**Kick-off: remote-control humanoid toy robot**

Our retail partners want a humanoid robot that a child of six or more can steer, pose and play with indoors. We plan 200,000 a year. The factory cost aim is 9 US dollars, without packing.

**What it does**
- It travels forwards and backwards at 0.15 m/s or more and turns on the spot. Its legs and arms should swing as if it walked.
- It obeys our existing infrared handset (940 nm, 38 kHz), a hand moved in front of the chest, and a touch on the chest. It talks, and its eyes light up.
- A child can pose the arms by hand. Each hand holds a 10 g prop.

**Size and mass**
- 275 mm tall. Standing with its arms down, it takes no more than 180 mm of width and 110 mm of depth.
- No more than 450 g.

**Power**
- 3.7 V supply, about 2 W in play, one hour of play per charge.
- It charges from our existing lead: 5 V, 1 A, with a 2.5 × 0.7 mm barrel plug.

**Use and abuse**
- Smooth indoor floors. Apart from what it runs on, nothing may come closer to the floor than 2 mm.
- It stands on a 5° slope with both arms straight ahead.
- Children will turn the limbs while it runs, hold it back, and lift it by the head. Nothing may break or overheat.
- A sideways pull of 20 N at a hand or a foot must do no damage.

**Standards**
- EN 71-1 and EN IEC 62115. The power source must be out of reach without a tool.

Layout, materials, processes and suppliers are open.

---

Heights are from the floor. "Ahead" is the way the face looks.

**What the brief asks of the machine**

1. **Load cases.** At 450 g the robot weighs 4.4 N. A 5° slope asks for 4.4 × sin 5° = 0.4 N of push. A 20 N pull at the sole acts 143 mm below the hip, which gives 2.9 N m. An arm held straight ahead with its prop needs 0.03 kg × 9.81 × 50 mm + 0.01 kg × 9.81 × 98 mm = 24 mN m at the shoulder, say 25.

**Walking without balancing**

2. **It rolls, and the legs only look as if they walk.** A true step must bring the weight over one foot. With the legs 58 mm apart, that means leaning about 24 mm sideways at every step, with powered hips and ankles. Six or more servos don't fit a 9 dollar aim. Two brushed motors, one in each foot, give travel and turning.

3. **Free hips, coupled together.** When one foot rolls and the other stands, the legs scissor by ±10°. A rocker in the pelvis sends one leg back as the other goes forward. A third motor could do this, but the floor does it free of charge.

4. **A parallel link keeps the soles flat.** Hip and ankle are 88 mm apart, one plumb under the other. A link of the same length runs 15.4 mm ahead of them. Both legs then shorten equally in a stride. The price is play: four pivots with 0.08 mm each over 15.4 mm let the body pitch by ±1.2°.

**A drive that fits a foot**

5. **Motor upright.** A 130-size motor with its shaft is 34.5 mm long, and only 31 mm is free between the tyres. Laid lengthways, it would stretch the 93 mm foot to about 100 mm and use up most of the 110 mm depth. Upright, it fills the lower shin, which is empty anyway.

6. **Ratio 48:1.** The stages are 10:24, 9:27, 9:27 and 9:20. At 8,000 rpm the 20 mm rollers turn at 167 rpm, so the speed with both feet rolling is 2.78 × π × 20 = 175 mm/s.
   - Rated push: 0.55 mN m × 48 × 0.55 / 10 mm = 1.45 N a foot, against 0.2 N needed on the slope.
   - Stalled, a foot could push 6.9 N, but its tyres slip near 1.8 N. If the rollers are jammed, a resettable fuse in each motor's supply trips at 0.75 A.
   - Idlers couple both axles, so the standing foot holds on both its tyres, by gear drag alone.

7. **Gear materials.** The motor's acetal pinion runs on a nylon crown gear, and the last acetal pinion on a nylon idler. One mesh between them is acetal on acetal, and the idlers run nylon on nylon, so the box is greased. The faces widen from 1.4 to 3.4 mm as the torque grows.

**Limbs that give way before they break**

8. **Shoulder clutch.** A push rod from each hip swings the arm against its leg. A 33 N spring presses the rod's crank on the shoulder hub. Friction on both faces gives 0.2 × 33 N × (5.1 + 3.3 mm) = 55 mN m. That holds the 25 mN m arm and slips under a child's hand.

9. **Hip release.** The same spring presses three 24° ridges into notches of the thigh's journal. They climb at about 33 N × 5.2 mm × tan 35° = 120 mN m, which spares the rocker when a leg is forced.

10. **Posing joints.** Spread, elbow, wrist and thumb hold by squeezed O-rings. They cost little and need no adjustment.

11. **Sections for the 20 N pull.**
    - Hip journal, 13 mm across and cored: 2.9 N m / 151 mm³ = 19 MPa.
    - Elbow tongue at its pivot bore: 1.2 N m / 37 mm³ = 32 MPa at most.
    - ABS yields near 40 MPa, so both hold.
    - Shoulder yoke, with the arm out sideways and the hand pulled forward or back: a cored neck would see 20 N × 86 mm / 23 mm³ = 75 MPa, and acetal yields near 65 MPa. So the neck is moulded solid, 7 × 6 mm: 20 N × 86 mm / 42 mm³ = 41 MPa. It cools more slowly and may sink. The disc above it stays cored and sees 20 N × 92 mm / 36 mm³ = 51 MPa.
   - Yoke's seat in the ABS upper arm: a foot only as thick as the neck would press there with at least 20 N × 81 mm / 6 mm = 270 N. So the foot is 16.8 mm long in the direction of that pull, and 3 mm high. One end bears on the arm's end wall and the other on a rib, 14 mm apart: 20 N × 81 mm / 14 mm = 116 N. That bends the foot with 116 N × 5.4 mm / 18 mm³ = 35 MPa and the wall with 116 N × 1.2 mm / 5.1 mm³ = 27 MPa, so both hold.
   - Wrist neck, cored and split in two: 20 N × 26.5 mm / 13 mm³ = 41 MPa at most, which is too much for ABS. Its core must shrink or go.

**Chest, head and supply**

12. **Cell.** 600 mAh × 3.7 V = 2.2 Wh, or 1.1 hours at 2 W. The 37 × 25 × 7 mm pouch stands in a closed compartment with a foam pad that lets it swell by 1 mm. It lies behind six torso screws and two cover screws.

13. **Gesture sensing.** Two emitters flank one 38 kHz receiver in the chest. Each emitter stands in an opaque tube, sealed to the board with foam, so that the receiver sees echoes and no leaked light. The receiver also serves the handset. A copper foil inside the chest senses touch.

14. **Power button.** It toggles a latch without the controller, so it stops the drives even if the software hangs.

15. **Fixed neck.** The head's square neck is trapped in the torso's collar. Turning it would cost another drive, and the brief doesn't ask for that.

**How the pieces are made**

- At 200,000 a year, shells, gears and linkage are injection moulded. Walls are mostly 1.2 to 1.9 mm and skins have 2° of draft. Limbs and body split at a seam, so most tools need only two plates. Openings at a seam lean by 3°, where the steel shuts on steel.
- Shells are ABS, which is tough, paints well and can be heat staked. Links, cranks, rods and rollers are acetal. The hip and ankle pivots are moulded on the shells and run ABS on ABS, so their wear is to be tested. The visor is polycarbonate, the tyres are TPE.
- The cost aim decides the sharing: one gearbox, one upper arm, one leg link and one push rod each serve left and right.
- Axles are cold headed from wire and knurled where roller and gear grip.
- Blue trims are sprayed apart from the white shells and then staked or trapped, so nothing needs masking.
- Bought: motors, capacitors, cell, speaker, switch, infrared emitters, sockets, plugs, O-rings, foil, foam parts, gear pins, the feet's steel weights and 51 screws, all 2.3 mm.

**Wires**

- Each motor's pair runs up the shin, through windows in thigh and pelvis, and up the waist. The thigh's window is 6.4 × 5 mm and passes the 5.8 × 4.5 mm plug, so the lead arrives finished.
- The arms carry no wires. Only the two motor plugs are alike.
- The leads of cell and speaker have loops, so they can be plugged in with the back shell beside the chest.

**Order of assembly**

1. Stake the trims. Build the axles, then the gearboxes with motor and link.
2. Build each leg open on its pelvis half. Pass the motor plug with the leg at its forward stop. Slip the steel weight into the inner foot half, then close the foot with it.
3. Add the rocker and close the pelvis.
4. Build the arms from the thumb up to the shoulder clutch. Close the head.
5. Lay the chest on its face with its boards. Lay in arms, head and legs; the push rods snap into their cranks.
6. Fit speaker, clamp, cell and cover in the back shell. Plug in the leads, then screw on the back.

For service, the same six screws open the torso to reach its two boards; the two cover screws then free cell and speaker.

**Check against the brief**

- Speed 0.15 m/s: missed while it steps. One foot stands then, so the body makes only half of 0.175 m/s, about 0.09 m/s. With both feet rolling it is to be tested: 0.175 m/s needs 3.7 V at the motors, and bridge, fuse and a falling cell take some of that. The gearbox must come down to below 28:1, since 48 × 0.0875 / 0.15 = 28 before such losses. That weakens the drag that holds the standing foot, and that keeps the robot from rolling down a slope. It also loads the motors more in a turn and when a child holds the robot back. So grip, standing on the 5° slope, turning, heating and running time must be tested with it.
- Turning, and limbs that swing: provided for, but to be tested, since the tyres must scrub sideways in a turn.
- Handset, gesture, touch, voice, eyes: provided for; ranges to be tested. The receiver and the eyes' LEDs aren't in the model yet.
- Posable arms with a 10 g prop: met by calculation at the shoulder's swing, 55 against 25 mN m; ring friction to be tested.
- Height 275 mm: met, 250.5 + 24.3 = 274.8 mm. Width 180 mm: met, about 150 mm with the arms at their inner stops. Depth 110 mm: met, 93 mm with the feet side by side; in full stride it grows to about 124 mm.
- Mass 450 g: met, estimated at 400 g, of which the weights in the feet take 40 g.
- 3.7 V, 2 W, one hour: to be tested. A fresh cell gives 1.1 hours on paper; an aged one may fall short, and then cell and compartment must grow.
- Charging lead: the socket suits its 2.5 × 0.7 mm plug, but lies about 3 mm behind the chest's skin. The plug's length must be checked against that. At 250 mA a charge takes 2.4 hours or more.
- 2 mm above the floor: met, the soles clear it by 2.4 mm.
- 5° slope, arms ahead: met on paper against tipping, to be tested. Without weights in the feet, the centre of mass would lie an estimated 128 mm up and 16 mm behind the front axle. The robot would tip near 7°, or near 6° once the body leans by the play of its links. With a prop in each hand that would fall to about 4°, which misses the 5°. So a 20 g steel pin, 10 × 32 mm, lies in each foot's hollow ankle boss, 48 mm behind the front axle and 35 mm up. With the props 74 mm ahead of that axle, the centre of mass lies (360 × 16 + 40 × 48 − 20 × 74) / 420 = 14.8 mm behind it and about 123 mm up, so the robot tips near 6.8°, or 5.8° with the lean. The masses are estimates, so the slope is to be tested with props too. Against rolling it isn't shown: gear drag must hold 0.2 N a foot with the new gearbox, or a brake must be added.
- 20 N pull: the shoulder yoke, its seat, the hip journal and the elbow tongue hold by calculation; the wrist neck doesn't yet and must be thickened; whole limbs are to be tested.
- Forced limbs, jammed rollers, lifting by the head: to be tested.
- Held back: not shown. Below 28:1 a motor can draw over 0.5 A before its tyres slip, which needn't trip its fuse. Fuse and motor heat must be worked out together.
- EN 71-1 and EN IEC 62115: to be tested; the cell is behind screws.
- 9 dollars: not costed yet, which must be done before release. Two motors, shared tools and passive joints serve it; 51 screws and the feet's weights work against it.

Open weak spots: moves are timed without encoders, so the heading drifts, and the body rocks by the play of the leg links. Encoders and tighter pivots would lessen them; the buyer is still to be asked whether they are needed.

The model that follows still has the 48:1 gearbox and the weak wrist neck. Both hold up its release, since each misses a need of the brief.

design.py (build123d, millimetres) builds the pieces and their assembly, and ends with product, the parts list, where each made piece names the folder of its shop programs. Part 1 of 4:

FILE: design.py
"""Remote-control humanoid toy robot, 275 mm tall: moulded ABS shells, a geared motor in each foot, scissoring legs that swing the arms."""
import math
from bisect import bisect
from functools import cache
from itertools import accumulate

from build123d import *


LEFT, RIGHT, OUTER, INNER, FRONT, BACK = 1, -1, 1, -1, -1, 1
SIDES = (LEFT, RIGHT)

# A third number in a screw's place is the direction of the wall that its boss is tied to.
# Walls, drafts and screw joints
WALL, RIB, DRAFT, PIN_DRAFT, SHUT_OFF = 1.6, 1.3, 2, 0.6, 3  # openings at a seam lean by SHUT_OFF
COVE, THIN_COVE = WALL / 2, 0.6  # inside corners of the shells, and of ribs and thin cases
KISS = 0.1  # a window's core ends so far past the skin, where it shuts on the cavity
SCREW_D, SCREW_HEAD, LONG_SCREW, SHORT_SCREW = 2.3, 4.4, 8, 6
PILOT_R, PILOT_DEEP, CLEAR_R, BOSS_R, WELL_R, SLEEVE_R = 0.9, 19, 1.3, 2.3, 2.45, 3.6
REGISTER, SEAT = 0.8, 2.2  # a boss enters its sleeve so far; the screw head bears so far from the seam
RING_BORE, RING_CORD, RING_GAP = 7, 2, 1.6  # friction rings, squeezed 20%
PEG_R, PEG_HOLE_R, STAKE_R, STAKE_HIGH = 1.1, 1.2, 1.8, 0.8  # heat-staked pegs of the trims
TIE, PLAY = 0.95, 0.08  # a boss's rib at its free edge; the play on the radius of a leg's pivots

# Skeleton. Places in a leg are (y, z), on the leg's seam plane.
LEG_X, HIP, KNEE = 29, (9, 143), (0, 95)
ANKLE = (HIP[0], 55)  # plumb under the hip, so that both soles stay on one floor in a stride
LINK_OFFSET, STRIDE = 15.4, 10  # the parallel link's pivots lie so far ahead of hip and ankle
LINK_TOP, LINK_FOOT = (HIP[0] - LINK_OFFSET, HIP[1]), (ANKLE[0] - LINK_OFFSET, ANKLE[1])
SHOULDER_X, SHOULDER_Z, SHOULDER_TILT = 46.5, 218, 16
UPPER_ARM, FOREARM, WRIST_GAP = 38.5, 33, 0.05
HEAD_Z = 250.5
SWING_RANGE, SPREAD_RANGE, ELBOW_RANGE, WRIST_RANGE, THUMB_RANGE = (-135, 45), (-4, 100), (0, 80), (-90, 90), (0, 45)
SWING, SPREAD = {LEFT: 3, RIGHT: 5}, {LEFT: -1, RIGHT: 8}
ELBOW, WRIST = {LEFT: 39, RIGHT: 74}, {LEFT: 5, RIGHT: 52}

# Sculpted skins, as rows: (place along the limb, near edge, far edge, depth of one half, depth of the other, fullness);
# the foot adds the heel's fullness
FOOT_ROWS = ((2.4, -37, 43, 19, 22, 2.6, 4, 0.15, -0.04), (6, -43, 45.5, 21, 24.5, 2.6, 4.5, 0.14, -0.02), (10, -46, 47, 22, 26, 2.6, 4.5, 0.13, -0.02),
             (16, -45, 46.5, 21.5, 25.5, 2.6, 4.5, 0.11, -0.02), (19, -43.8, 45.7, 20.8, 24.6, 2.6, 4.3, 0.08, 0), (21.5, -39.8, 44.6, 19.6, 22.6, 2.6, 4.1, 0.02, 0.02),
             (26, -38.5, 42, 19, 21.5, 2.6, 3.8, 0, 0.02), (31, -36.5, 34, 17.5, 19.5, 2.6, 3.2, 0, 0), (33.5, -31, 27, 15, 17, 2.6, 3, 0, 0), (35, -20, 20, 10, 12, 2.6, 3, 0, 0))
SHIN_ROWS = ((33.3, -10.2, 24.5, 14.8, 17, 2.6), (38, -11, 26, 16, 18.2, 2.8), (46, -11.9, 28, 17, 19.5, 2.8), (55, -12.4, 29, 17.5, 20, 2.8), (65, -13.5, 26, 17.5, 19, 2.8),
             (78, -16.5, 19, 16.5, 17.5, 3), (90, -21, 13.5, 15.5, 15.5, 3.4), (92, -19.5, 12.5, 14.5, 14.5, 3.4))
THIGH_ROWS = ((97, -20, 11, 14.5, 15, 3.5), (100, -20.5, 11.5, 15, 15.5, 3.5), (115, -18, 13, 14, 15, 3.2), (129, -17, 15, 13, 14.5, 3), (142, -15, 17, 11.5, 14, 2.7),
              (149, -11.5, 16.5, 10, 12, 2.5), (154, -6.5, 14, 7.5, 9, 2.3), (156.5, -1.5, 11.5, 4.5, 5.5, 2.2), (157.5, 2, 9, 2.5, 2.5, 2.2))
PELVIS_ROWS = ((130, -6, 8, 8, 8, 2.5), (132, -11, 13, 13, 13, 3), (136, -16.5, 18, 16, 16, 3.5), (143, -20.5, 21, 16.8, 16.8, 4), (150, -21, 21, 17.5, 17.5, 4),
               (155, -21.5, 21.5, 20.5, 20.5, 3.4), (158, -23, 22.5, 25.2, 25.2, 2.8), (160, -25, 24, 30, 30, 2.5), (163, -25.5, 25, 32, 32, 2.4),
               (165, -24.5, 24, 31, 31, 2.4), (167.5, -22.5, 22, 28, 28, 2.4))
TORSO_ROWS = ((168.2, -27, 27, 25, 23, 2.3), (173, -30.5, 30.5, 27, 24.5, 2.3), (179, -33, 33, 28.2, 25.5, 2.3), (186, -34.5, 34.5, 29, 26.5, 2.2),
              (194, -34.5, 34.5, 28.5, 26.5, 2.2), (202, -33, 33, 27.2, 25.5, 2.3), (211, -30.5, 30.5, 25, 23, 2.4), (219, -28, 28, 21.5, 20, 2.6),
              (225, -24, 24, 16, 15, 2.7), (228, -20.5, 20.5, 9.5, 9.5, 2.7), (229.2, -17.5, 17.5, 4, 4, 2.7))
CAP_ROWS = ((-16.5, -12, 12.5, 12, 12, 2.6), (-15, -13, 13.5, 13, 13, 2.6), (-8, -13.5, 14.5, 13.8, 13.8, 2.7), (0, -13.5, 15, 14, 14, 2.7),
            (6, -12.5, 14.5, 13.5, 13.5, 2.7), (10.5, -9.5, 11.5, 11.5, 11.5, 2.7), (13.2, -5.5, 7, 8.5, 8.5, 2.7), (14.2, -2.5, 3.5, 6, 6, 2.7))
UPPER_ROWS = ((-29.2, -10, 10, 10, 10, 3.5), (-27, -10.8, 10.8, 10.5, 10.5, 3.7), (-17, -11.5, 11.5, 11.5, 11.5, 4), (-15, -10.5, 10.5, 10.5, 10.5, 4))
FOREARM_ROWS = ((-33, -9.5, 9.5, 9.3, 9.3, 3), (-30, -10.3, 10.3, 10.2, 10.2, 3), (-24, -10.8, 10.8, 10.5, 11, 3), (-16, -11.5, 11.5, 11, 12, 3), (-8, -10.2, 10.2, 10.5, 11, 3.2),
                (0, -8.9, 8.9, 9.8, 9.8, 4), (4, -7.9, 7.9, 9.5, 9.5, 4), (7, -5.3, 5.3, 9.2, 9.2, 4), (8.6, -2.2, 2.2, 8.5, 8.5, 4))
PALM_ROWS = ((-19.4, -10.5, 10.5, 3.4, 10.5, 5), (-14.5, -10.8, 10.8, 4.6, 11, 5), (-10, -10.8, 10.8, 7.5, 11, 5), (-6, -10.6, 10.6, 9, 10.5, 4.5), (-2, -10.2, 10.2, 9, 9.5, 4), (0, -9, 9, 8, 8.5, 4))
FIN_ROWS = ((6, 19, 24.6, 7, 7, 3.5), (13, 19.5, 24, 5.5, 5.5, 3.5), (18, 20, 23.4, 4.2, 4.2, 3), (19.8, 20.8, 22.6, 2, 2, 2.5))

# Foot
FOOT_WALL, BOX_X = 1.4, 2  # the gearbox stands so far outboard of the seam
FOOT_SCREWS, FOOT_BOX_SCREW = ((-38.8, 16.2, 160), (41, 20.4, 20)), (9, 12.5)
INSTEP_AT, INSTEP_LEAN, INSTEP_LONG, INSTEP_WIDE, INSTEP_HIGH = (-24.6, 32.1), 7, 11, 7.8, 6.8
ANKLE_BOSS, ANKLE_R, ANKLE_FACE_R, ANKLE_FACE = (22.2, 35), 11.2, 10.2, {OUTER: 23.5, INNER: 19.5}
WEIGHT_AT, WEIGHT_R, WEIGHT_LONG, WEIGHT_END = (24.2, 35), 5, 32, 17.2  # a steel pin in the boss, just behind the motor tower; it ends so far inboard of the seam
TOWER_OPENING, TOWER_CLEAR = (-12.5, 17), {OUTER: 13.8, INNER: 11.9}  # for the motor tower and the shin's tongue
STUB_R, STUB_ROOT, STUB_END = 3.5, 11.6, 15.3  # the ankle's pivots, on the motor tower

# Gearbox, 10:24, 9:27, 9:27 and 9:20 = 48:1
MODULE, BACKLASH, SHIFT = 0.5, 0.12, 0.35  # the 9-tooth pinions are profile shifted
SECOND_FACE, THIRD_FACE, FACE = 1.4, 1.8, 3.4  # the teeth widen with the torque, to bear a stalled motor
MOTOR_TEETH, CROWN_TEETH, PINION_TEETH, WHEEL_TEETH, AXLE_TEETH, FRONT_IDLER_TEETH = 10, 24, 9, 27, 20, 30
RATIO = CROWN_TEETH / MOTOR_TEETH * (WHEEL_TEETH / PINION_TEETH) ** 2 * AXLE_TEETH / PINION_TEETH
TYRE_R, ROLLER_R, ROLLER_HALF, ROLLER_WALL, TYRE_STRETCH, BEAD = 10, 8, 7, 1.4, 0.2, 0.4
HOOD_R, SOLE_OPENING = 11.2, 10.3  # 1 mm clear of the fitted tyre
AXLES, LOW_PIN = ((-23.5, TYRE_R), (28, TYRE_R)), (3, 12.4)
STAGE_PITCH = MODULE * (WHEEL_TEETH + PINION_TEETH + 1.9 * SHIFT) / 2


def idler_place(axle, count):
    """Where an idler meshes with both the middle one and an axle's gear, above the line between them."""
    near, far, apart = MODULE * (count + WHEEL_TEETH) / 2, MODULE * (count + AXLE_TEETH) / 2, math.dist(LOW_PIN, axle)
    rise = math.acos((near ** 2 + apart ** 2 - far ** 2) / (2 * near * apart)) - math.asin((LOW_PIN[1] - axle[1]) / apart)
    return LOW_PIN[0] + math.copysign(near * math.cos(rise), axle[0]), LOW_PIN[1] + near * math.sin(rise)


IDLERS = [idler_place(AXLES[0], FRONT_IDLER_TEETH), LOW_PIN, idler_place(AXLES[1], WHEEL_TEETH)]
KEEPERS = [(y, z + 3.7) for y, z in IDLERS[::2]]  # posts of the case that keep the outer idlers on theirs
HIGH_PIN = (LOW_PIN[0] + STAGE_PITCH * math.cos(math.radians(60)), LOW_PIN[1] + STAGE_PITCH * math.sin(math.radians(60)))
CROWN_X, SECOND_X, THIRD_X, IDLER_X, GEARS_END, END_PLAY = 3.15, 4.3, 6.1, 8.35, 11.8, 0.15
OIL_FILM = 0.02  # the crown's tooth thrust runs through the output gear into the cover; their end play lies on the case's side
BOX_IN, BOX_OUT, BOX_BOTTOM, BUSH_END = 12.2, 13.5, 4.8, 15.5
GEAR_PIN_R, GEAR_BORE_R, GEAR_PIN_LONG, GEAR_PIN_END, POST_R = 0.75, 0.8, 16, 13.7, 1.8
AXLE_R, AXLE_LONG, AXLE_CHAMFER = 1, 28, 0.3
GATE_AT, GATE_POCKET_R, GATE_SUNK = (4.4, 0), 1.5, 0.5  # keeps a gear's gate off its neighbour
PINION_FOOT, PINION_FACE, PINION_COLLAR = -7.6, 4.2, 0.9  # from the motor's face
BOX_SCREWS, EAR_LONG = ((-21, 25.1, 270), (33, 24.5, 250), (19.2, 52.5, 180)), 7.6
MOTOR_R, MOTOR_FLAT, MOTOR_LONG, MOTOR_SHAFT, MOTOR_EDGE = 10, 7.5, 25, 9.5, 0.8  # 130-size can
MOTOR_Z = HIGH_PIN[1] + 12
CROWN_ROOM, CROWN_ROOF = 7.9, MOTOR_Z - 2.2
MOTOR_TAG, MOTOR_RPM, MOTOR_RATED, MOTOR_STALL, EFFICIENCY = 7.2, 8000, 0.00055, 0.0026, 0.55  # torques in N m

# Shin and thigh
KNEE_R, KNEE_FACE_R, KNEE_FACE, KNEE_HALF = 10, 9.3, 16.6, 8.7
KNEE_PEGS, KNEE_PEG_R = ((3.4, 86.3), (-10.4, 86.3)), 2.75  # lock the knee block in the shin
KNEE_BLOCK, KNEE_WALL = (-15.5, 9, 81.8, 98), 1.5  # front, back, foot and top
SHIN_SCREW, THIGH_SCREW = (-7.7, 44.5, 180), (6.5, 124)
SHIN_HEM = ((-8.2, 28), (-6.4, 39.3, 1.5), (12, 37.8), (40, 38), (40, 28))
SHIN_NOTCH = ((-20, 28), (-7, 28), (-8, 38.5), (-10.8, 48), (-20, 48))
SHIN_PANEL = ((-7.5, 46, 3), (3, 46, 2), (4, 41, 2), (12, 42, 2), (11, 66, 6), (3, 76, 2), (0, 68, 2), (-5, 73.5, 3), (-9, 69, 3), (-6.5, 62.5, 3), (1, 62, 3), (1, 54, 3), (-6.5, 53, 3))
KNEE_RING, ANKLE_RING, TRIM_RING_HIGH, TRIM_RING_SUNK = (5.2, 8.2), (6.2, 9.1), 1.4, 1
RING_PEG_R, RING_STAKE_R, RING_PEG_IN, BOSS_FACE_WALL = 0.8, 1.3, 1.05, 2.2  # three staked pegs hold each ring, so far from its bore
THIGH_TRIM = ((-13.5, 116.5, 2.2), (-1, 121, 6), (11.5, 116.5, 2.2), (12.5, 123, 2.5), (6.5, 129, 6), (9, 143, 8), (6, 152, 4), (-3, 152, 4), (-8.5, 141, 8), (-7.5, 129, 6), (-14.5, 123, 2.5))
THIGH_PEGS, THIGH_PAD = ((0, 142.5), (-1, 126)), 11.6

# Hip linkage
JOURNAL_R, JOURNAL_TAPER, HIP_FACE, CRANK_IN, CRANK_OUT, CRANK_R = 6.5, 0.14, 20.6, 9.4, 12.4, 7.1
CRANK_X = (CRANK_IN + CRANK_OUT) / 2
RIDGE_COUNT, RIDGE_HIGH, RIDGE_RAMP, RIDGE_RADII = 3, 1.1, 24, (4.2, 6.2)  # the hip's overload release
ROD_FOOT, ROD_HALF, BALL_R = (-1, 151.5), 1.8, 1.7
ROCKER_Z, ROCKER_BALL_R, TRUNNION_R, SHELF, SHELF_FRONT = 156, 2.1, 2.4, (3.7, 5.7), 4
HIP_POST_R, LINK_PIN_R, LINK_EYE_R, LINK_THICK, LINK_WEB, LINK_FLOAT = 3.5, 2.2, 3.7, 5, 1.6, 0.15
LINK_HALF, LINK_BELLY, LINK_SIDE = 2.3, 4.4, LINK_THICK / 2 + LINK_FLOAT
LEAD_WINDOW, THIGH_LEAD, PELVIS_LEAD_Z = (6.4, 5), (0.1, 133.3), 134.4  # passes the motor's JST PH plug, 5.8 x 4.5
PELVIS_WINDOW = ((3.3, 131.9, 0.8), (3.3, 136.9, 0.8), (-5, 138.2, 0.8), (-5, 131.9, 0.8))  # in line with the thigh's at the leg's forward stop
PELVIS_SCREWS, WAIST_Z = ((-12.2, 151.6), (16.3, 162.8, 90)), 168.2
WAIST_FRONT, WAIST_BACK, WAIST_HALF = -6, 16, 19  # the flange that the torso holds
FRONT_LEDGE, BACK_LEDGE, LEDGE_LEAD_IN = WAIST_Z + 0.1, WAIST_Z + 0.3, 0.5  # the torso's drafted floor stands on them, under the flange

# Torso. Places are (x, z).
TORSO_WALL, STEP = 1.8, 0.6
BUTTON_AT, BUTTON_R, BUTTON_SEAT, BUTTON_TRAVEL = (0, 205.6), 5.9, -22.3, 0.3
WINDOW_Z, WINDOW_PITCH, WINDOW_R, WINDOW_SEAT, WINDOW_FACE = 187.8, 11, 4, -23.2, -26.8
BUTTON_FLANGE, WINDOW_FLANGE = 1, 1.1
BUTTON_EAR_WIDE, BUTTON_EAR_PAST, BUTTON_EAR_PLAY = 2.4, 1, 0.25  # two ears clock the button on the sensor board's bosses
PLUNGER_TOP, STEM_END, BUTTON_PAD = -0.5, 0.5, 1.5  # a foam pad between stem and switch takes up the tolerances
WINDOWS = [(k * WINDOW_PITCH, WINDOW_Z) for k in (-1, 0, 1)]
EMITTERS, RECEIVER, TUBE_FACE = WINDOWS[::2], WINDOWS[1], -27.4
LED_R, LED_FLANGE_R, LED_HIGH, SEAL_THICK, SEAL_GAP = 2.5, 2.9, 8.6, 1, 0.7  # 5 mm (T-1 3/4) LEDs
SOCKET_AT, SOCKET_HOLE_R, SOCKET_LONG = (0, 173.6), 2, 12.5
BIB = ((-13.5, 196, 5), (13.5, 196, 5), (19, 226), (-19, 226))
CHEST_LINES = (((11.5, 179.8), (17, 176.6), (34, 182.6)), ((10.5, 177.4), (17.5, 172.6), (32, 179.4)))
COLLAR_Z, COLLAR_HALF = 222.5, 10.5
TORSO_SCREWS = [(side * x, z, 90 - side * tied) for x, z, tied in ((25.2, 178, 110), (28, 195.5, 90), (13.2, 217.6, -28)) for side in SIDES]
SPEAKER_AT, SPEAKER_R, SPEAKER_Y, SPEAKER_RIM = (0, 191), 13.5, (17.8, 22), 2

# The cell's compartment
CELL_SIZE, CELL_AT, CELL_ROOM, CASE_WALL = (25, 7, 37), (0, 192.7), 0.5, 1.2
CELL_FLOOR, CELL_POCKET, PAD_THICK = 16.4, 8.8, 2.5  # the cell may swell 1 mm into its foam pad
COVER_SCREWS, COVER_SEAT, COVER_EAR_R = [(side * 18.7, CELL_AT[1]) for side in SIDES], 14, 3.7

# Boards. Places on a board are (x, y) from its middle, seen from its parts.
BOARD = 1.2
MAIN_Y, MAIN_Z, MAIN_TOP = -10.2, 189.3, 24
MAIN_HALF = ((19, -18.5), (21, -16.5), (21, 18), (15, MAIN_TOP))
MAIN_HOLES, MAIN_PEGS = [(side * 15.5, -13.3) for side in SIDES], [(side * 17.8, 13) for side in SIDES]
# Plugs by their pitch, as Molex PicoBlade and JST ZH, PH and XH: length beyond the ways, depth, height of the socket, mated height, offset from the pins
CONNECTORS = {1.25: (3, 3.2, 4.2, 5.7, 0.45), 1.5: (3, 3.5, 4.5, 5.6, -0.45), 2: (3.9, 4.5, 6, 8, -0.55), 2.5: (4.9, 5.75, 7, 9.8, -0.5)}
MAIN_PLUGS = {"left motor": (-9, -7.5, 2, 2), "right motor": (9, -7.5, 2, 2), "cell": (0, 14.8, 2.5, 2), "sensor": (0, 20.3, 1.25, 7), "eye": (7.4, 14.8, 1.25, 2),
              "speaker": (14, 6.2, 1.5, 2)}  # with the pitch and the ways of each; only the two motors share a kind
FOIL_PAD = (9.5, 21.5)
PAD_PITCH, SCREW_BOARD_HOLE, PEG_BOARD_HOLE = 2.6, 2.7, 2.2
WIRE, CELL_WIRE = 0.9, 1.2  # 28 and 24 AWG
SENSOR_Y, SENSOR_Z = -16.3, 196
SENSOR_OUTLINE = ((-17.5, -14), (17.5, -14), (17.5, -1), (13.5, 3), (13.5, 16), (-13.5, 16), (-13.5, 3), (-17.5, -1))
SENSOR_HOLES, SENSOR_PLUG = [(side * 10.2, 11.5) for side in SIDES], (0, 1.2)
EYE_SIZE, EYE_Y, EYE_Z = (29, 22), -2.3, 4
EYE_HOLES, EYE_PLUG = [(side * 6.5, 8) for side in SIDES], (0, -8)

# Head, from its middle
HEAD_R, HEAD_DEPTH, HEAD_WALL, FACE_STEP = 24.3, 21, 1.9, 0.7
FACE_HALF = ((0, -17.4), (6, -16.6), (10.5, -13.9), (13.5, -16), (15.1, -14.2), (13.8, -10.8), (17.6, -5), (17.6, 4), (14.8, 8.8), (11, 9.6), (15.6, 12.8), (13.4, 15.1), (7.6, 11.2), (0, 9.9))
VISOR_HALF, VISOR_HIGH, VISOR_Z, EYE_X, EYE_R, PUPIL_R = 16.6, 8.3, -0.6, 8.6, 6.7, 4.3
MOUTH = ((-4.4, -11.2, 0.7), (0, -12.2, 5), (4.4, -11.2, 0.7), (2.4, -14.3, 2.5), (-2.4, -14.3, 2.5))
EAR_X, EAR_R, EAR_HIGH, NECK_R, NECK_KEY = 24.6, 8.2, 4.8, 9, 7
HEAD_SCREWS = ((-11, -14, 232), (11, -14, 308), (0, 18.6, 90))

# Shoulder, along its axis from the spread pivot
CAP_END = CAP_ROWS[0][0]
CAP_PANEL, CAP_GROOVE, CAP_BAND = ((-11.8, -6.8, 5), (7.2, -6.8, 8), (7.2, 20), (-11.8, 20)), 2.7, -9
YOKE_R, TONGUE_HALF, NECK_HALF = 11.3, 3, 3.5
HUB_R, HUB_FLANGE, HUB_FACE, HUB_END, SPIGOT_R, CRANK_THICK, CRANK_ARM = 6, (-14.5, -13), -24.3, -34, 2.5, 3, 8.6
SPRING_WIRE, SPRING_OUTER, SPRING_COILS, SPRING_FREE = 0.9, 7.4, 3, 10.8
SPRING_FITTED = HUB_FACE - CRANK_THICK - HUB_END

# Arm and hand
UPPER_SCREW, FOREARM_SCREW, HAND_SCREW = (0, -24.4, 270), (0, -23.2), (0.9, -14.8, 270)
ELBOW_R, ELBOW_FACE, TONGUE_R, TONGUE_NECK, ELBOW_HALF = 7.2, 10.6, 6.6, 6, 4
FOREARM_TRIM = ((0, -7.6), (3.4, -8.9), (5.2, -12), (5.6, -14.8), (4.6, -19), (2.6, -23.2), (0, -26))  # a drop, as radius and height
ELBOW_CHEEK, ELBOW_NOTCH = ((-14, 3), (-7, -3.5), (2, -7.9), (14, -7.9), (14, 12), (-14, 12)), (10.6, 9.6)
FOREARM_PEGS, FOREARM_PAD = ((0, -12), (0, -17.5)), 9.2
CUFF = (-30, -26)
WRIST_R, WRIST_FLANGE_R, WRIST_LUG = 3.6, 5.4, 2
FINGER_PATH, FINGER_PITCH, FINGER_THICK = ((7.2, -18.6), (7, -22.5), (5, -26.5), (0.5, -30), (-12, -32.5)), 5, 4.2
KNUCKLES, PALM_RIB = ((6.4, -25.2), (0.2, -31.3)), (-0.6, 8.4, -4.2, -1.8, 0.8)  # the floor and the height of each crease; the rib at the wrist
THUMB_AT, THUMB_Y, THUMB_WIDE = (0, -7), -4.3, 5.6
THUMB_PIN_R, THUMB_PIN_END, THUMB_TAIL, TAIL_HALF, THUMB_CORD, THUMB_RING_GAP = 1.5, 5.3, 5.5, 1.7, 1.5, 1.2
THUMB_SLOT = (THUMB_Y - THUMB_WIDE / 2 - 0.2, THUMB_Y + THUMB_WIDE / 2 + 0.2)
THUMB_CORE = ((-4.3, 0.1), (-9.3, -1.1, 4), (-13.3, -8.6, 6), (-11.5, -15.5), (-10.3, -15.3), (-11.8, -8.8, 5.5), (-8.4, -2.5, 3.5), (-4.3, -1.5))  # cored from both flanks
THUMB_OUTLINE = ((0, 2.1), (-10, 0, 5), (-14.8, -8.5, 7), (-12, -18.5, 1.8), (-7.8, -17, 1.8), (-10.3, -9, 5), (-7.6, -3.8, 3), (0, -2.1))


# ---------------------------------------------------------------- features

AXES = {"X": (Vector(1, 0, 0), Vector(0, 1, 0), Vector(0, 0, 1)), "Y": (Vector(0, 1, 0), Vector(1, 0, 0), Vector(0, 0, 1)),
        "Z": (Vector(0, 0, 1), Vector(1, 0, 0), Vector(0, 1, 0)), "cap": (Vector(0, 1, 0), Vector(0, 0, 1), Vector(1, 0, 0))}


def tan(degrees):
    return math.tan(math.radians(degrees))


def polar(radius, degrees, about=(0, 0)):
    return about[0] + radius * math.cos(math.radians(degrees)), about[1] + radius * math.sin(math.radians(degrees))


def spot(pull, at, high):
    """The point at that height on the line along the pull through at."""
    w, u, v = AXES[pull]
    return w * high + u * at[0] + v * at[1]


def box(u0, u1, v0, v1, radius=0):
    return [(u0, v0, radius), (u1, v0, radius), (u1, v1, radius), (u0, v1, radius)]


def centred(at, size, radius=0):
    return box(at[0] - size[0] / 2, at[0] + size[0] / 2, at[1] - size[1] / 2, at[1] + size[1] / 2, radius)


def both_ways(half):
    """An outline from its right half."""
    return [*half, *((-p[0], *p[1:]) for p in half[::-1] if p[0])]


def contour(pull, corners, high, inset=0):
    """A closed outline through corners (u, v) or (u, v, radius), moved inward by inset."""
    points = [Vector(*c[:2]) for c in corners]
    hand = math.copysign(1, sum(a.cross(b).Z for a, b in zip(points, points[1:] + points[:1])))
    runs = []
    for k, corner in enumerate(corners):
        a, b = (points[k] - points[k - 1]).normalized(), (points[(k + 1) % len(points)] - points[k]).normalized()
        turn = math.atan2(a.cross(b).Z, a.dot(b))
        into = Vector(-a.Y - b.Y, a.X + b.X).normalized()
        at = points[k] + into * (hand * inset / math.cos(turn / 2))
        if len(corner) > 2 and corner[2]:
            radius = max(corner[2] - inset * hand * math.copysign(1, turn), 0.15)
            lead, rise = radius * abs(math.tan(turn / 2)), radius * (1 / math.cos(turn / 2) - 1)
            runs.append([at - a * lead, at + into * math.copysign(rise, turn), at + b * lead])
        else:
            runs.append([at])
    runs = [[spot(pull, (p.X, p.Y), high) for p in run] for run in runs]
    edges = []
    for run, following in zip(runs, runs[1:] + runs[:1]):
        edges += [Edge.make_three_point_arc(*run)] if len(run) > 1 else []
        edges.append(Edge.make_line(run[-1], following[0]))
    return Wire(edges)


def slab(pull, corners, start, end, side=1, draft=PIN_DRAFT, inset=0):
    """A drafted extrusion. The outline holds at start and shrinks toward end; a negative draft lets it grow."""
    first = contour(pull, corners, side * start, inset)
    if not draft:
        return Solid.extrude(Face(first), AXES[pull][0] * side * (end - start))
    return Solid.make_loft([first, contour(pull, corners, side * end, inset + abs(end - start) * tan(draft))], ruled=True)


def turned(pull, at, profile, side=1):
    """A revolve of a closed profile of (radius, height) about the line along the pull through at."""
    w, u, v = AXES[pull]
    outline = Wire.make_polygon([spot(pull, at, side * high) + (u * 0.6 + v * 0.8) * radius for radius, high in profile])
    return Solid.revolve(Face(outline), 360, Axis(spot(pull, at, 0), w))


def peg(pull, at, radius, start, end, side=1, draft=PIN_DRAFT):
    """A round pin or hole. The radius holds at start and grows toward end."""
    return turned(pull, at, [(0, start), (radius, start), (radius + abs(end - start) * tan(draft), end), (0, end)], side)


def pipe(pull, at, bore, radius, start, end, side=1):
    """A hollow boss with its tip at start."""
    lean = abs(end - start) * tan(PIN_DRAFT)
    return turned(pull, at, [(bore, start), (radius, start), (radius + lean, end), (bore - lean, end)], side)


def kissing(pins, pull, side, surface):
    """Core pins that end at the skin, so that they shut on the cavity with their tips and not along their flanks."""
    return [pin & Pos(AXES[pull][0] * side * KISS) * surface for pin in pins]


def pointed(pull, radius, start, end):
    """The core of a bore that lies in the parting. It runs out in a cone past end, where a flat tip would rub on the cavity."""
    return turned(pull, (0, 0), [(0, start), (radius, start), (radius, end), (0, end + math.copysign(0.7 * radius, end - start))])


def boss(pull, at, side, tip=-REGISTER):
    """A screw boss, cored down to the wall or as far as a core pin may reach."""
    root, floor, lean = tip + 33, tip + PILOT_DEEP, tan(PIN_DRAFT)
    return turned(pull, at, [(PILOT_R + 0.2, tip), (BOSS_R - 0.25, tip), (BOSS_R, tip + 0.3), (BOSS_R + 33 * lean, root), (0, root),
                             (0, floor), (PILOT_R - PILOT_DEEP * lean, floor), (PILOT_R + 0.03, tip + 0.3)], side)


def sleeve(pull, at, side, root=32):
    """The screw's side of a joint: a tube with a register for the boss and a floor for the head."""
    return turned(pull, at, [(0, SEAT + 0.3), (CLEAR_R, SEAT + 0.3), (CLEAR_R, REGISTER), (BOSS_R + 0.12, REGISTER), (BOSS_R + 0.12, 0), (SLEEVE_R, 0),
                             (SLEEVE_R + root * tan(PIN_DRAFT), root), (0, root)], side)


def well(pull, at, side):
    """The counterbore of a sleeve."""
    return peg(pull, at, WELL_R, SEAT, 34, side)


def beyond(pull, side):
    """All that lies across the seam from the half on that side."""
    return slab(pull, box(-300, 300, -300, 300), -80, 0, side, draft=0)


def ellipsoid(centre, poles, back, along, deep, wide):
    """A ball with three half axes: along its poles, toward its back, and across both."""
    ball = Solid.make_sphere(1).transform_geometry(Matrix([[deep, 0, 0, 0], [0, wide, 0, 0], [0, 0, along, 0], [0, 0, 0, 1]]))
    return Plane(centre, x_dir=back, z_dir=poles) * ball


def between(rows, count):
    """Rows at even steps, on curves through the given ones that never overshoot them."""
    steps = [math.hypot(b[0] - a[0], max(abs(v - u) for u, v in zip(a[1:5], b[1:5]))) for a, b in zip(rows, rows[1:])]
    rates = [[(v - u) / h for u, v in zip(a, b)] for a, b, h in zip(rows, rows[1:], steps)]
    slopes = [rates[0], *([2 * p * q / (p + q) if p * q > 0 else 0 for p, q in zip(a, b)] for a, b in zip(rates, rates[1:])), rates[-1]]
    marks, out = [0, *accumulate(steps)], []
    for i in range(count):
        s = marks[-1] * i / (count - 1)
        k = min(bisect(marks, s), len(steps)) - 1
        t, h = (s - marks[k]) / steps[k], steps[k]
        out.append([(1 + 2 * t) * (1 - t) ** 2 * a + t * (1 - t) ** 2 * h * p + t * t * (3 - 2 * t) * b + t * t * (t - 1) * h * q
                    for a, b, p, q in zip(rows[k], rows[k + 1], slopes[k], slopes[k + 1])])
    return out


def arch(row, side, lean, past, pull):
    """One half section of a skin: a drafted superellipse that reaches past the seam."""
    along, near, far, *depths, near_n, far_n, waist, taper = row
    depth, mid, half = depths[side > 0], (near + far) / 2, (far - near) / 2
    slope, curve = min(tan(DRAFT), 0.3 * half / depth), [(-1, -past)]
    for k in range(201):
        c, s, n = -math.cos(k * math.pi / 200), math.sin(k * math.pi / 200), near_n if k < 100 else far_n
        u, w = (v / (abs(c) ** n + abs(s) ** n) ** (1 / n) for v in (c, s))
        curve.append((u, w * depth * (1 + taper * u - waist * math.exp(-(2.6 * (u - 0.2)) ** 2))))
    curve.append((1, -past))
    fine = [spot(pull, (mid + u * (half - slope * w), along + lean * w), side * w) for u, w in curve]
    run = [0, *accumulate((b - a).length for a, b in zip(fine, fine[1:]))]
    spots = [(bisect(run, s := run[-1] * k / 14) - 1, s) for k in range(1, 14)]
    points = [fine[0], *(fine[i] + (fine[i + 1] - fine[i]) * ((s - run[i]) / (run[i + 1] - run[i])) for i, s in spots), fine[-1]]
    ways = [(b - a).normalized() * (run[-1] / 14) for a, b in (fine[:2], fine[-2:])]
    return Wire([Edge.make_spline(points, ways, parameters=list(range(15)), scale=False), Edge.make_line(fine[-1], fine[0])])


@cache
def skin(rows, side, inset=0, pull="X", count=18, open_start=0):
    """The half of a lofted body on one side of its seam; with inset, the smaller body that lies so far inside it."""
    rows = [(*row, *(row[5], 0, 0)[len(row) - 6:]) for row in rows]
    first, last = rows[0][0], rows[-1][0]
    if inset:
        dense, low, top = between(rows, 240), first + inset * (not open_start), last - inset
        rows = []
        for z in (low, *(r[0] for r in dense[::3] if low + 0.05 < r[0] < top - 0.05), top):
            near = [(r, math.sqrt(max(inset ** 2 - (r[0] - z) ** 2, 0))) for r in dense if abs(r[0] - z) <= inset + 0.001]
            own = min(dense, key=lambda r: abs(r[0] - z))
            rows.append((z, max(r[1] + d for r, d in near), *(min(r[i] - d for r, d in near) for i in (2, 3, 4)), *own[5:]))
        rows = [(first - open_start, *rows[0][1:])] * bool(open_start) + rows
    return Solid.make_loft([arch(r, side, tan(1.5) * (1 - 2 * (r[0] - first) / (last - first)), 1 + inset / 2, pull) for r in between(rows, count)])


def coved(room, *ends):
    """A skin's room, rounded into its lower (0) or upper (-1) end wall."""
    return room.fillet(COVE, [room.faces().sort_by(Axis.Z)[end].edges().sort_by(SortBy.LENGTH)[-1] for end in ends])


def relief(rows, side, corners, depth, start=-2, draft=2, **loft):
    """A shallow recess in a skin, inside an outline."""
    return slab(loft.get("pull", "X"), corners, start, 32, side, -draft) - skin(rows, side, depth, **loft)


def shell(outside, hollow):
    """A moulding: its outer body less its hollow."""
    with BuildPart() as part:
        add(outside)
        add(hollow, mode=Mode.SUBTRACT)
    return part.part


def mirrored(piece):
    with BuildPart() as part:
        add(piece)
        mirror(about=Plane.YZ, mode=Mode.REPLACE)
    return part.part


def tie(pull, at, toward, side, screwed_from, reach=11):
    """A thin rib from a boss or sleeve to the wall beside it."""
    start = 2.6 if side == screwed_from else 1.35
    return slab(pull, [polar(TIE / 2, toward + turn, polar(far, toward, at)) for far, turn in ((start, -90), (reach, -90), (reach, 90), (start, 90))], 0, 30, side, -0.5)


def screw_joints(pull, places, side, screwed_from):
    return [(sleeve if side == screwed_from else boss)(pull, at, side) for at in places] + [tie(pull, at[:2], at[2], side, screwed_from) for at in places if len(at) > 2]


def friction_pivot(pull, at, side, screwed_from, half):
    """Backs the friction ring on the screw's side, and the tongue on the other."""
    if side == screwed_from:
        return [peg(pull, at, 5.6, half + RING_GAP, 20, side)]
    u, v = at
    return [slab(pull, arm, half, 20, side, -0.5) for arm in (box(u - 5.6, u - 1.6, v - 0.55, v + 0.55), box(u + 1.6, u + 5.6, v - 0.55, v + 0.55),
                                                             box(u - 0.55, u + 0.55, v - 5.6, v - 1.6), box(u - 0.55, u + 0.55, v + 1.6, v + 5.6))]


def staked_pegs(places, pad, root, blank, radius=PEG_R, head_radius=STAKE_R, pull="X"):
    """Pegs through a shell's wall, with their heads melted down on its pads, or as moulded."""
    tail = STAKE_HIGH * (head_radius / radius) ** 2
    head = [(0, pad - tail), (radius, pad - tail)] if blank else [(0, pad - STAKE_HIGH), (head_radius, pad - STAKE_HIGH), (head_radius, pad), (radius, pad)]
    return [turned(pull, at, [*head, (radius, root), (0, root)]) for at in places]


def barrel(at, side, radius, face_radius, face, inset=0):
    """A round boss that narrows toward its face; with inset, its hollow."""
    end = face - BOSS_FACE_WALL * bool(inset)
    return turned("X", at, [(0, -1 - inset), (radius - inset + 0.4, -1 - inset), (radius - inset, face - 6), (face_radius - inset * 0.85, end), (0, end)], side)


def ring_pegs(ring, about=(0, 0)):
    return [polar(ring[0] + RING_PEG_IN, 120 * k, about) for k in range(3)]


def disc_face(at, side, face, ring):
    """The recess in a round boss: outside, a walled seat for the ring with holes for its pegs; inside, a shallow dish."""
    (bore, rim), seat = ring, face - TRIM_RING_SUNK
    if side == OUTER:
        return [turned("X", at, [(bore - 0.08, seat), (rim + 0.08, seat), (rim + 0.14, face + 1), (bore - 0.14, face + 1)], side),
                *(peg("X", hole, RING_PEG_R + 0.08, face - BOSS_FACE_WALL - 0.5, seat + 0.1, side, 0) for hole in ring_pegs(ring, at))]
    return [turned("X", at, [(0, face - 0.6), (bore - 0.7, face - 0.6), (bore + 0.9, face + 0.6), (0, face + 0.6)], side)]


def arc_slot(about, radius, first, last, half, start, end, side):
    """A drafted slot along an arc about a line parallel to X, with round ends."""
    middle, a, b = (first + last) / 2, polar(radius, first, about), polar(radius, last, about)

    def outline(high):
        wide = half + (high - (start + end) / 2) * tan(PIN_DRAFT)
        arcs = ((radius + wide, about, (first, middle, last)), (wide, b, (last, last + 90, last + 180)), (radius - wide, about, (last, middle, first)), (wide, a, (first + 180, first + 270, first)))
        return Wire([Edge.make_three_point_arc(*(spot("X", polar(r, angle, centre), side * high) for angle in angles)) for r, centre, angles in arcs])

    return Solid.make_loft([outline(start), outline(end)], ruled=True)


# ---------------------------------------------------------------- foot

INSTEP = Pos(0, *INSTEP_AT) * Rot(INSTEP_LEAN, 0, 0)
INSTEP_FLANGE, INSTEP_FLANGE_THICK = box(-9.4, 9.4, -5.5, 5.5, 1.5), 1.15


def oval(wide, long, start, end):
    return Solid.extrude(Face(Wire(Edge.make_ellipse(wide, long, Plane.XY.offset(start)))), (0, 0, end - start))


def box_face(side, x):
    """How far a plane of the gearbox lies from the leg's seam."""
    return x + side * BOX_X


@cache
def foot_outside(side):
    with BuildPart() as part:
        add(skin(FOOT_ROWS, side, count=28))
        add(barrel(ANKLE_BOSS, side, ANKLE_R, ANKLE_FACE_R, ANKLE_FACE[side]))
        add(disc_face(ANKLE_BOSS, side, ANKLE_FACE[side], ANKLE_RING), mode=Mode.SUBTRACT)
        if side == INNER:
            add([well("X", at, side) for at in FOOT_SCREWS], mode=Mode.SUBTRACT)
            add(peg("X", FOOT_BOX_SCREW, WELL_R, box_face(side, BUSH_END + 2.8), 34, side), mode=Mode.SUBTRACT)
    return part.part


@cache
def foot_hollow(side):
    # The inside of the foot
    bush, stud = box_face(side, BOX_OUT + 0.2), box_face(side, BUSH_END + 1.5)
    with BuildPart() as part:
        add(beyond("X", side))
        add(skin(FOOT_ROWS, side, FOOT_WALL, count=28))
        add([slab("X", box(u - SOLE_OPENING, u + SOLE_OPENING, 0, 7), -2, box_face(side, ROLLER_HALF + 0.7), side, SHUT_OFF) for u, _ in AXLES])  # roller wells
        add(barrel(ANKLE_BOSS, side, ANKLE_R, ANKLE_FACE_R, ANKLE_FACE[side], FOOT_WALL))
        add(slab("X", box(*TOWER_OPENING, 27, 52), TOWER_CLEAR[side], -2, side, -SHUT_OFF))
        add([INSTEP * slab("X", box(u - 0.55, u + 0.55, -2.8, 4), 6.5, 30, side, -PIN_DRAFT) for u in (-3.5, 3.5)], mode=Mode.SUBTRACT)  # ribs for the dome
        add(INSTEP * (oval(INSTEP_WIDE + 0.15, INSTEP_LONG + 0.15, -1.25, 6) & slab("X", box(-15, 15, -4, 5.5), -10, 10, side, SHUT_OFF)))
        add(INSTEP * slab("X", box(-5.8, 5.8, -1.35, 0.2), -2, 9.6, side))  # their notches take its flange
        add(screw_joints("X", FOOT_SCREWS, side, INNER), mode=Mode.SUBTRACT)
        add([pipe("X", at, 2.62, 3.9, bush, 32, side) for at in AXLES], mode=Mode.SUBTRACT)  # sockets for the gearbox
        if side == INNER:
            add(turned("X", FOOT_BOX_SCREW, [(0, stud + 1.6), (CLEAR_R, stud + 1.6), (CLEAR_R, stud), (SLEEVE_R, stud), (SLEEVE_R + 0.2, 32), (0, 32)], side), mode=Mode.SUBTRACT)
            add(pipe("X", WEIGHT_AT, WEIGHT_R + 0.25, WEIGHT_R + 1.25, 0.3, 32, side), mode=Mode.SUBTRACT)  # holds the weight
        else:
            add(pipe("X", WEIGHT_AT, 1.3, 2.4, WEIGHT_LONG - WEIGHT_END + 0.1, 32, side), mode=Mode.SUBTRACT)  # keeps the weight in its tube
    return part.part


@cache
def make_left_foot_outer():
    return shell(foot_outside(OUTER), foot_hollow(OUTER))


@cache
def make_left_foot_inner():
    return shell(foot_outside(INNER), foot_hollow(INNER))


def make_right_foot_outer():
    return mirrored(make_left_foot_outer())


def make_right_foot_inner():
    return mirrored(make_left_foot_inner())


def dome(wide, long, high):
    """Half of a long drop, standing on the XY plane."""
    heights = [high * math.sin(math.radians(a)) for a in (0, 15, 30, 45, 60, 72, 82)]
    sizes = [math.sqrt(1 - (h / high) ** 2) - 0.04 * h / high for h in heights]
    return Solid.make_loft([Wire(Edge.make_ellipse(wide * f, long * f, Plane.XY.offset(h))) for f, h in zip(sizes, heights)])


def make_instep_dome():
    with BuildPart() as part:
        add(dome(INSTEP_WIDE, INSTEP_LONG, INSTEP_HIGH))
        add(oval(INSTEP_WIDE, INSTEP_LONG, -INSTEP_FLANGE_THICK, 0))
        add(slab("Z", INSTEP_FLANGE, -INSTEP_FLANGE_THICK, 0, draft=0))
        add(Pos(0, 0, -1.3) * dome(INSTEP_WIDE - 1.2, INSTEP_LONG - 1.2, INSTEP_HIGH), mode=Mode.SUBTRACT)
    return part.part


def make_foot_weight():
    """Keeps the robot from tipping when its arms hold props straight ahead."""
    with BuildPart() as part:
        Cylinder(WEIGHT_R, WEIGHT_LONG, align=(Align.CENTER, Align.CENTER, Align.MIN))
        chamfer(part.edges().filter_by(GeomType.CIRCLE), 0.5)
    return part.part


# ---------------------------------------------------------------- gearbox

def box_outline(wall):
    """The side view of the gear chamber and the foot of the motor tower, open below; wall 0 is its inside."""
    (front, _), (rear, _), y, hood = *AXLES, HIGH_PIN[0], HOOD_R + wall
    half, roof, neck, crown = CROWN_ROOM + wall, CROWN_ROOF + wall, THIN_COVE + RIB - wall, 1 + wall
    return [(front - hood, 0), (rear + hood, 0), (rear + hood, TYRE_R + hood, hood - 0.5), (y + half, TYRE_R + hood, neck), (y + half, roof, crown),
            (y - half, roof, crown), (y - half, TYRE_R + hood, neck), (front - hood, TYRE_R + hood, hood - 0.5)]


def gear_chamber(side, wall):
    """Its floor is rounded into its walls, and its open underside leans, so that the core shuts on the cavity along the rim."""
    nose = AXLES[0][0] - HOOD_R - RIB
    with BuildPart() as part:
        add(slab("X", box_outline(wall), -1 if wall else -2, BOX_OUT if wall else BOX_IN, side, 1))
        fillet(part.faces().sort_by(Axis.X)[-(side > 0)].edges().filter_by_position(Axis.Z, 1, MOTOR_Z), THIN_COVE + wall)
        add(slab("X", [(nose - 4, BOX_BOTTOM + 4.8), (nose + 4, BOX_BOTTOM), (50, BOX_BOTTOM), (50, 50), (nose - 4, 50)], -3, 15, side, SHUT_OFF), mode=Mode.INTERSECT)
    return part.part


def can(side, wall, start, end, foot=0):
    """One half of the motor's can, grown by wall and drafted from the seam; with foot, it flares into the roof that it stands on."""
    y, half, radius = HIGH_PIN[0], MOTOR_FLAT + wall, MOTOR_R + wall
    with BuildPart() as part:
        add(peg("Z", (0, y), radius, start - 1, end + 1, draft=0))
        if foot:
            add(peg("Z", (0, y), radius + THIN_COVE, start - 1, foot + THIN_COVE, draft=0))
            add(Pos(0, y, foot + THIN_COVE) * Solid.make_torus(radius + THIN_COVE, THIN_COVE), mode=Mode.SUBTRACT)
        add(slab("X", box(y - half, y + half, start, end), -1 if foot else -2, 14, side, PIN_DRAFT, -0.12), mode=Mode.INTERSECT)
        if not foot:
            fillet(part.edges().filter_by(lambda edge: side * edge.center().X > 0), THIN_COVE)
    return part.part


def link_pin():
    """Stands on the cover's cheek, and passes the link's eye into the case's."""
    tip, root = -LINK_SIDE - 2, LINK_SIDE + 0.1
    return turned("X", LINK_FOOT, [(0, tip), (LINK_PIN_R - 0.35, tip), (LINK_PIN_R - 0.05, tip + 0.4), (LINK_PIN_R + 0.02, root), (0, root)])

@cache
def gearbox_outside(side):
    top = MOTOR_Z + MOTOR_LONG
    with BuildPart() as part:
        add(gear_chamber(side, RIB))
        add(can(side, 1.35, CROWN_ROOF - 1.5, top + 1.55, CROWN_ROOF + RIB - 0.35))
        add([peg("X", at, 2.5, BUSH_END, 12, side) for at in AXLES])
        add(peg("X", FOOT_BOX_SCREW, BOSS_R, BUSH_END + 1.5, 12.5, side))
        add(turned("X", ANKLE, [(0, 9.2), (STUB_R + 0.9, 9.2), (STUB_R + 0.85, STUB_ROOT), (STUB_R, STUB_ROOT), (STUB_R - 0.04, STUB_END - 0.4), (STUB_R - 0.4, STUB_END), (0, STUB_END)], side))
        y, z = LINK_FOOT
        add(slab("X", [(y - 3.4, z - 3.4, 3.3), (y, z - 3.6), (1.5, z - 7), (1.5, z + 3.4), (y - 3.4, z + 3.4, 3.3)], LINK_SIDE - 0.3, LINK_SIDE + 2.2, side))  # a cheek of the link's fork
        if side == LEFT:
            add(link_pin())
        radius, high = (3.1, SEAT) if side == RIGHT else (BOSS_R + 0.1, EAR_LONG)
        for y, z, toward in BOX_SCREWS:  # ears
            add(peg("X", (y, z), radius, high, -1, side))
            add(slab("X", [polar(0.8 * radius, toward + turn, polar(far, toward, (y, z))) for far, turn in ((0, -90), (6, -90), (6, 90), (0, 90))], -1, high - 0.3, side))
        if side == LEFT:
            add([peg("X", at, 2, GEAR_PIN_END + 1.3, 12.5, side) for at in (LOW_PIN, HIGH_PIN)])
        else:
            add(peg("X", LOW_PIN, 1.68, END_PLAY - SECOND_X, 0, side))
            add([peg("X", at, 1.18, -IDLER_X + 0.2, 0, side) for at in KEEPERS])
        add(peg("X", FOOT_BOX_SCREW, PILOT_R - 0.04, 11, 20, side), mode=Mode.SUBTRACT)
    return part.part


@cache
def gearbox_hollow(side):
    y, top = HIGH_PIN[0], MOTOR_Z + MOTOR_LONG
    with BuildPart() as part:
        add(beyond("X", side))
        add(gear_chamber(side, 0))
        add(can(side, 0.1, MOTOR_Z, top + 0.25))
        add(peg("Z", (0, y), 3.03, MOTOR_Z - 3, MOTOR_Z + 1, draft=0))  # seat of the motor's nose
        add(slab("X", box(y - 5.4, y + 5.4, top - 1, top + 5), -2, 9, side, SHUT_OFF))  # window for its tail and tags
        add(peg("X", ANKLE, STUB_R - 1.5, STUB_END - 1.3, 8, side))
        add(slab("X", box(LINK_FOOT[0] - 5, y - MOTOR_FLAT - 1.23, LINK_FOOT[1] - 8, LINK_FOOT[1] + 6), -2, LINK_SIDE, side, SHUT_OFF))  # between the cheeks
        add([peg("X", at, 2.4, 7.4 if side == RIGHT else BOX_IN - 0.25, 14, side) for at in AXLES], mode=Mode.SUBTRACT)
        if side == LEFT:
            add([peg("X", at, POST_R - 0.02, IDLER_X - 0.1, 14, side) for at in IDLERS], mode=Mode.SUBTRACT)
            add(peg("X", HIGH_PIN, POST_R, GEARS_END + OIL_FILM, 14, side), mode=Mode.SUBTRACT)
            add(link_pin(), mode=Mode.SUBTRACT)
            add(peg("X", LINK_FOOT, LINK_PIN_R - 1.3, LINK_SIDE + 0.6, -6, side))
            add([peg("X", at, GEAR_PIN_R + 0.02, GEAR_PIN_END + 0.3, 8, side) for at in (LOW_PIN, HIGH_PIN)])
            add([peg("X", at, BOSS_R - 0.05, -REGISTER, 1, side) for at in BOX_SCREWS], mode=Mode.SUBTRACT)
            add([peg("X", at, PILOT_R - 0.06, EAR_LONG + KISS, -1, side) for at in BOX_SCREWS])
        else:
            add([peg("X", at, 1.75, x, 14, side) for at, x in ((LOW_PIN, -SECOND_X), (HIGH_PIN, END_PLAY))], mode=Mode.SUBTRACT)
            add(peg("X", LINK_FOOT, LINK_PIN_R + 0.02, LINK_SIDE + 3, 1, side))
            add([peg("X", at, 1.25, -IDLER_X, 14, side) for at in KEEPERS], mode=Mode.SUBTRACT)
            add([peg("X", at, GEAR_PIN_R + 0.02, GEAR_PIN_LONG - GEAR_PIN_END + 0.3, -6, side) for at in (LOW_PIN, HIGH_PIN)])
            add([turned("X", at, [(0, -1), (BOSS_R + 0.12, -1), (BOSS_R + 0.12, REGISTER), (CLEAR_R, REGISTER), (CLEAR_R, 3), (0, 3)], side) for at in BOX_SCREWS])
        add([peg("X", at, AXLE_R + 0.04, BUSH_END + 1, 6, side) for at in AXLES])
    return part.part


def make_gearbox_cover():
    return shell(gearbox_outside(LEFT), gearbox_hollow(LEFT))


def make_gearbox_case():
    return shell(gearbox_outside(RIGHT), gearbox_hollow(RIGHT))


def teeth(count):
    """An involute wheel, 20 degrees, with a tooth on +x. A shifted pinion has its tips cut back."""
    pitch, shift = MODULE * count / 2, MODULE * SHIFT * (count == PINION_TEETH)
    base, tip, root = pitch * math.cos(math.radians(20)), pitch + 0.95 * MODULE + 0.55 * shift, pitch - 1.2 * MODULE + shift

    def half(radius):
        pressure = math.acos(min(base / radius, 1))
        return math.degrees((math.pi * MODULE - BACKLASH + 4 * shift * tan(20)) / 4 / pitch + tan(20) - math.radians(20) - math.tan(pressure) + pressure)

    start = max(base, root + 0.05)
    flank, edges = [(r, half(r)) for r in (start, (2 * start + tip) / 3, tip)], []
    foot = half(start) * (0.9 if count == MOTOR_TEETH else 1)
    for k in range(count):
        a = k * 360 / count
        up, down = [polar(r, a - h) for r, h in flank], [polar(r, a + h) for r, h in flank[::-1]]
        edges += [Edge.make_line(polar(root, a - foot), up[0]), Edge.make_three_point_arc(*up), Edge.make_line(up[-1], down[0]), Edge.make_three_point_arc(*down),
                  Edge.make_line(down[-1], polar(root, a + foot)), Edge.make_line(polar(root, a + foot), polar(root, a + 360 / count - foot))]
    return Face(Wire(edges))


def gate_pocket():
    return peg("Z", GATE_AT, GATE_POCKET_R, GATE_SUNK, -1, draft=10)


def wheel_and_pinion(face, long):
    with BuildPart() as part:
        extrude(teeth(WHEEL_TEETH), face, dir=(0, 0, 1))
        extrude(teeth(PINION_TEETH), long, dir=(0, 0, 1))
        Hole(GEAR_BORE_R)
        add(gate_pocket(), mode=Mode.SUBTRACT)
    return part.part


def make_compound_gear():
    return wheel_and_pinion(SECOND_FACE, IDLER_X - SECOND_X - END_PLAY - 0.1)


def make_output_gear():
    return wheel_and_pinion(THIRD_FACE, GEARS_END - THIRD_X)


def idler(count):
    with BuildPart() as part:
        extrude(teeth(count), FACE, dir=(0, 0, 1))
        add(peg("Z", (0, 0), POST_R + 1.2, 0, FACE + 0.25, draft=0))
        Hole(POST_R + 0.07)
        add(gate_pocket(), mode=Mode.SUBTRACT)
    return part.part


def make_idler_gear():
    return idler(WHEEL_TEETH)


def make_front_idler():
    return idler(FRONT_IDLER_TEETH)


def make_axle_gear():
    with BuildPart() as part:
        extrude(teeth(AXLE_TEETH), FACE, dir=(0, 0, 1))
        add(peg("Z", (0, 0), 5.6, -1, 0, draft=0))
        add(peg("Z", (0, 0), 2.4, 0, FACE + 0.25, draft=0))
        Hole(AXLE_R - 0.03)
    return part.part


def make_crown_gear():
    """Its face teeth and the long hub that keeps it square look toward -z, its pinion toward +z."""
    disc, inner, outer, depth = 0.95, 5.8, 6.8, 1.1

    def tooth(radius, root, tip):
        return Wire.make_polygon([(radius, -root, 0.1), (radius, root, 0.1), (radius, tip, -depth), (radius, -tip, -depth)])

    with BuildPart() as part:
        add(peg("Z", (0, 0), outer + 0.15, 0, disc, draft=0))
        extrude(Pos(0, 0, 0.5) * teeth(PINION_TEETH), THIRD_X - OIL_FILM - CROWN_X - 0.5, dir=(0, 0, 1))
        add(peg("Z", (0, 0), POST_R, -CROWN_X, 0.5))
        with PolarLocations(0, CROWN_TEETH, start_angle=180 / CROWN_TEETH):
            add(Solid.make_loft([tooth(inner, 0.5, 0.15), tooth(outer, 0.78, 0.11)], ruled=True))
        Hole(GEAR_BORE_R)
    return part.part


def make_motor_pinion():
    """The collar at the motor's end takes the gate."""
    with BuildPart() as part:
        extrude(teeth(MOTOR_TEETH), PINION_FACE, dir=(0, 0, 1))
        add(peg("Z", (0, 0), 3.1, PINION_FACE, PINION_FACE + PINION_COLLAR, draft=0))
        Hole(AXLE_R - 0.045)
    return part.part


def make_roller():
    """The bead round its middle keeps the tyre from walking off."""
    with BuildPart() as part:
        with BuildSketch(Plane.XZ):
            Polygon(*[(r, way * z) for way in (1, -1) for r, z in ((AXLE_R - 0.03, ROLLER_HALF), (2.3, ROLLER_HALF), (2.4, ROLLER_WALL / 2), (ROLLER_R - ROLLER_WALL, ROLLER_WALL / 2),
                                                                    (ROLLER_R - 1.3, ROLLER_HALF), (ROLLER_R - 0.08, ROLLER_HALF))[::way]], align=None)
            Polygon(*[(r, way * z) for way in (-1, 1) for r, z in ((ROLLER_R - 0.08, ROLLER_HALF), (ROLLER_R + 0.03, 1.1), (ROLLER_R + BEAD, 0.6))[::-way]], align=None)
        revolve(axis=Axis.Z)
        fillet([edge for face in part.faces().filter_by(Axis.Z).filter_by_position(Axis.Z, -ROLLER_WALL, ROLLER_WALL) for edge in face.edges()], ROLLER_WALL / 2)
    return part.part


def make_tyre():
    """Stretched 2.5% onto its roller, where it measures 20.3 across."""
    with BuildPart() as part:
        Cylinder(TYRE_R, 2 * ROLLER_HALF)
        fillet(part.edges().filter_by(GeomType.CIRCLE), 0.8)
        bore = ROLLER_R - TYRE_STRETCH
        Hole(bore)
        add(turned("Z", (0, 0), [(0, -1.3), (bore - 0.1, -1.3), (bore + BEAD, -0.7), (bore + BEAD, 0.7), (bore - 0.1, 1.3), (0, 1.3)]), mode=Mode.SUBTRACT)
    return part.part


def make_axle():
    """Knurled under the roller and the gear."""
    with BuildPart() as part:
        Cylinder(AXLE_R, AXLE_LONG)
        chamfer(part.edges().filter_by(GeomType.CIRCLE), AXLE_CHAMFER)
    return part.part


def make_gear_pin():
    with BuildPart() as part:
        Cylinder(GEAR_PIN_R, GEAR_PIN_LONG, align=(Align.CENTER, Align.CENTER, Align.MIN))
        chamfer(part.edges().filter_by(GeomType.CIRCLE), 0.15)
    return part.part


def make_motor():
    """A 130-size can with its shaft along -z, and two solder tags on its tail."""
    with BuildPart() as part:
        with BuildSketch():
            Circle(MOTOR_R)
            Rectangle(2 * MOTOR_R, 2 * MOTOR_FLAT, mode=Mode.INTERSECT)
        extrude(amount=MOTOR_LONG)
        fillet(part.edges(), MOTOR_EDGE)
        add([peg("Z", (0, 0), 3, -1.6, 1, draft=0), peg("Z", (0, 0), 5, 1, MOTOR_LONG + 2, draft=0)])
        with Locations([(way * MOTOR_TAG, 0, MOTOR_LONG + 1.5) for way in SIDES]):
            Box(0.5, 2.4, 5)
        add(peg("Z", (0, 0), AXLE_R + 0.03, -2, MOTOR_LONG - 1, draft=0), mode=Mode.SUBTRACT)
    return part.part


def make_motor_shaft():
    with BuildPart() as part:
        add(peg("Z", (0, 0), AXLE_R, -MOTOR_SHAFT, MOTOR_LONG - 1.1, draft=0))
    return part.part


def make_motor_capacitor():
    with BuildPart() as part:
        Box(2 * MOTOR_TAG - 0.5, 0.6, 0.6)
        with Locations((0, 0, 1.2)):
            Cylinder(2, 2, rotation=(90, 0, 0))
    return part.part
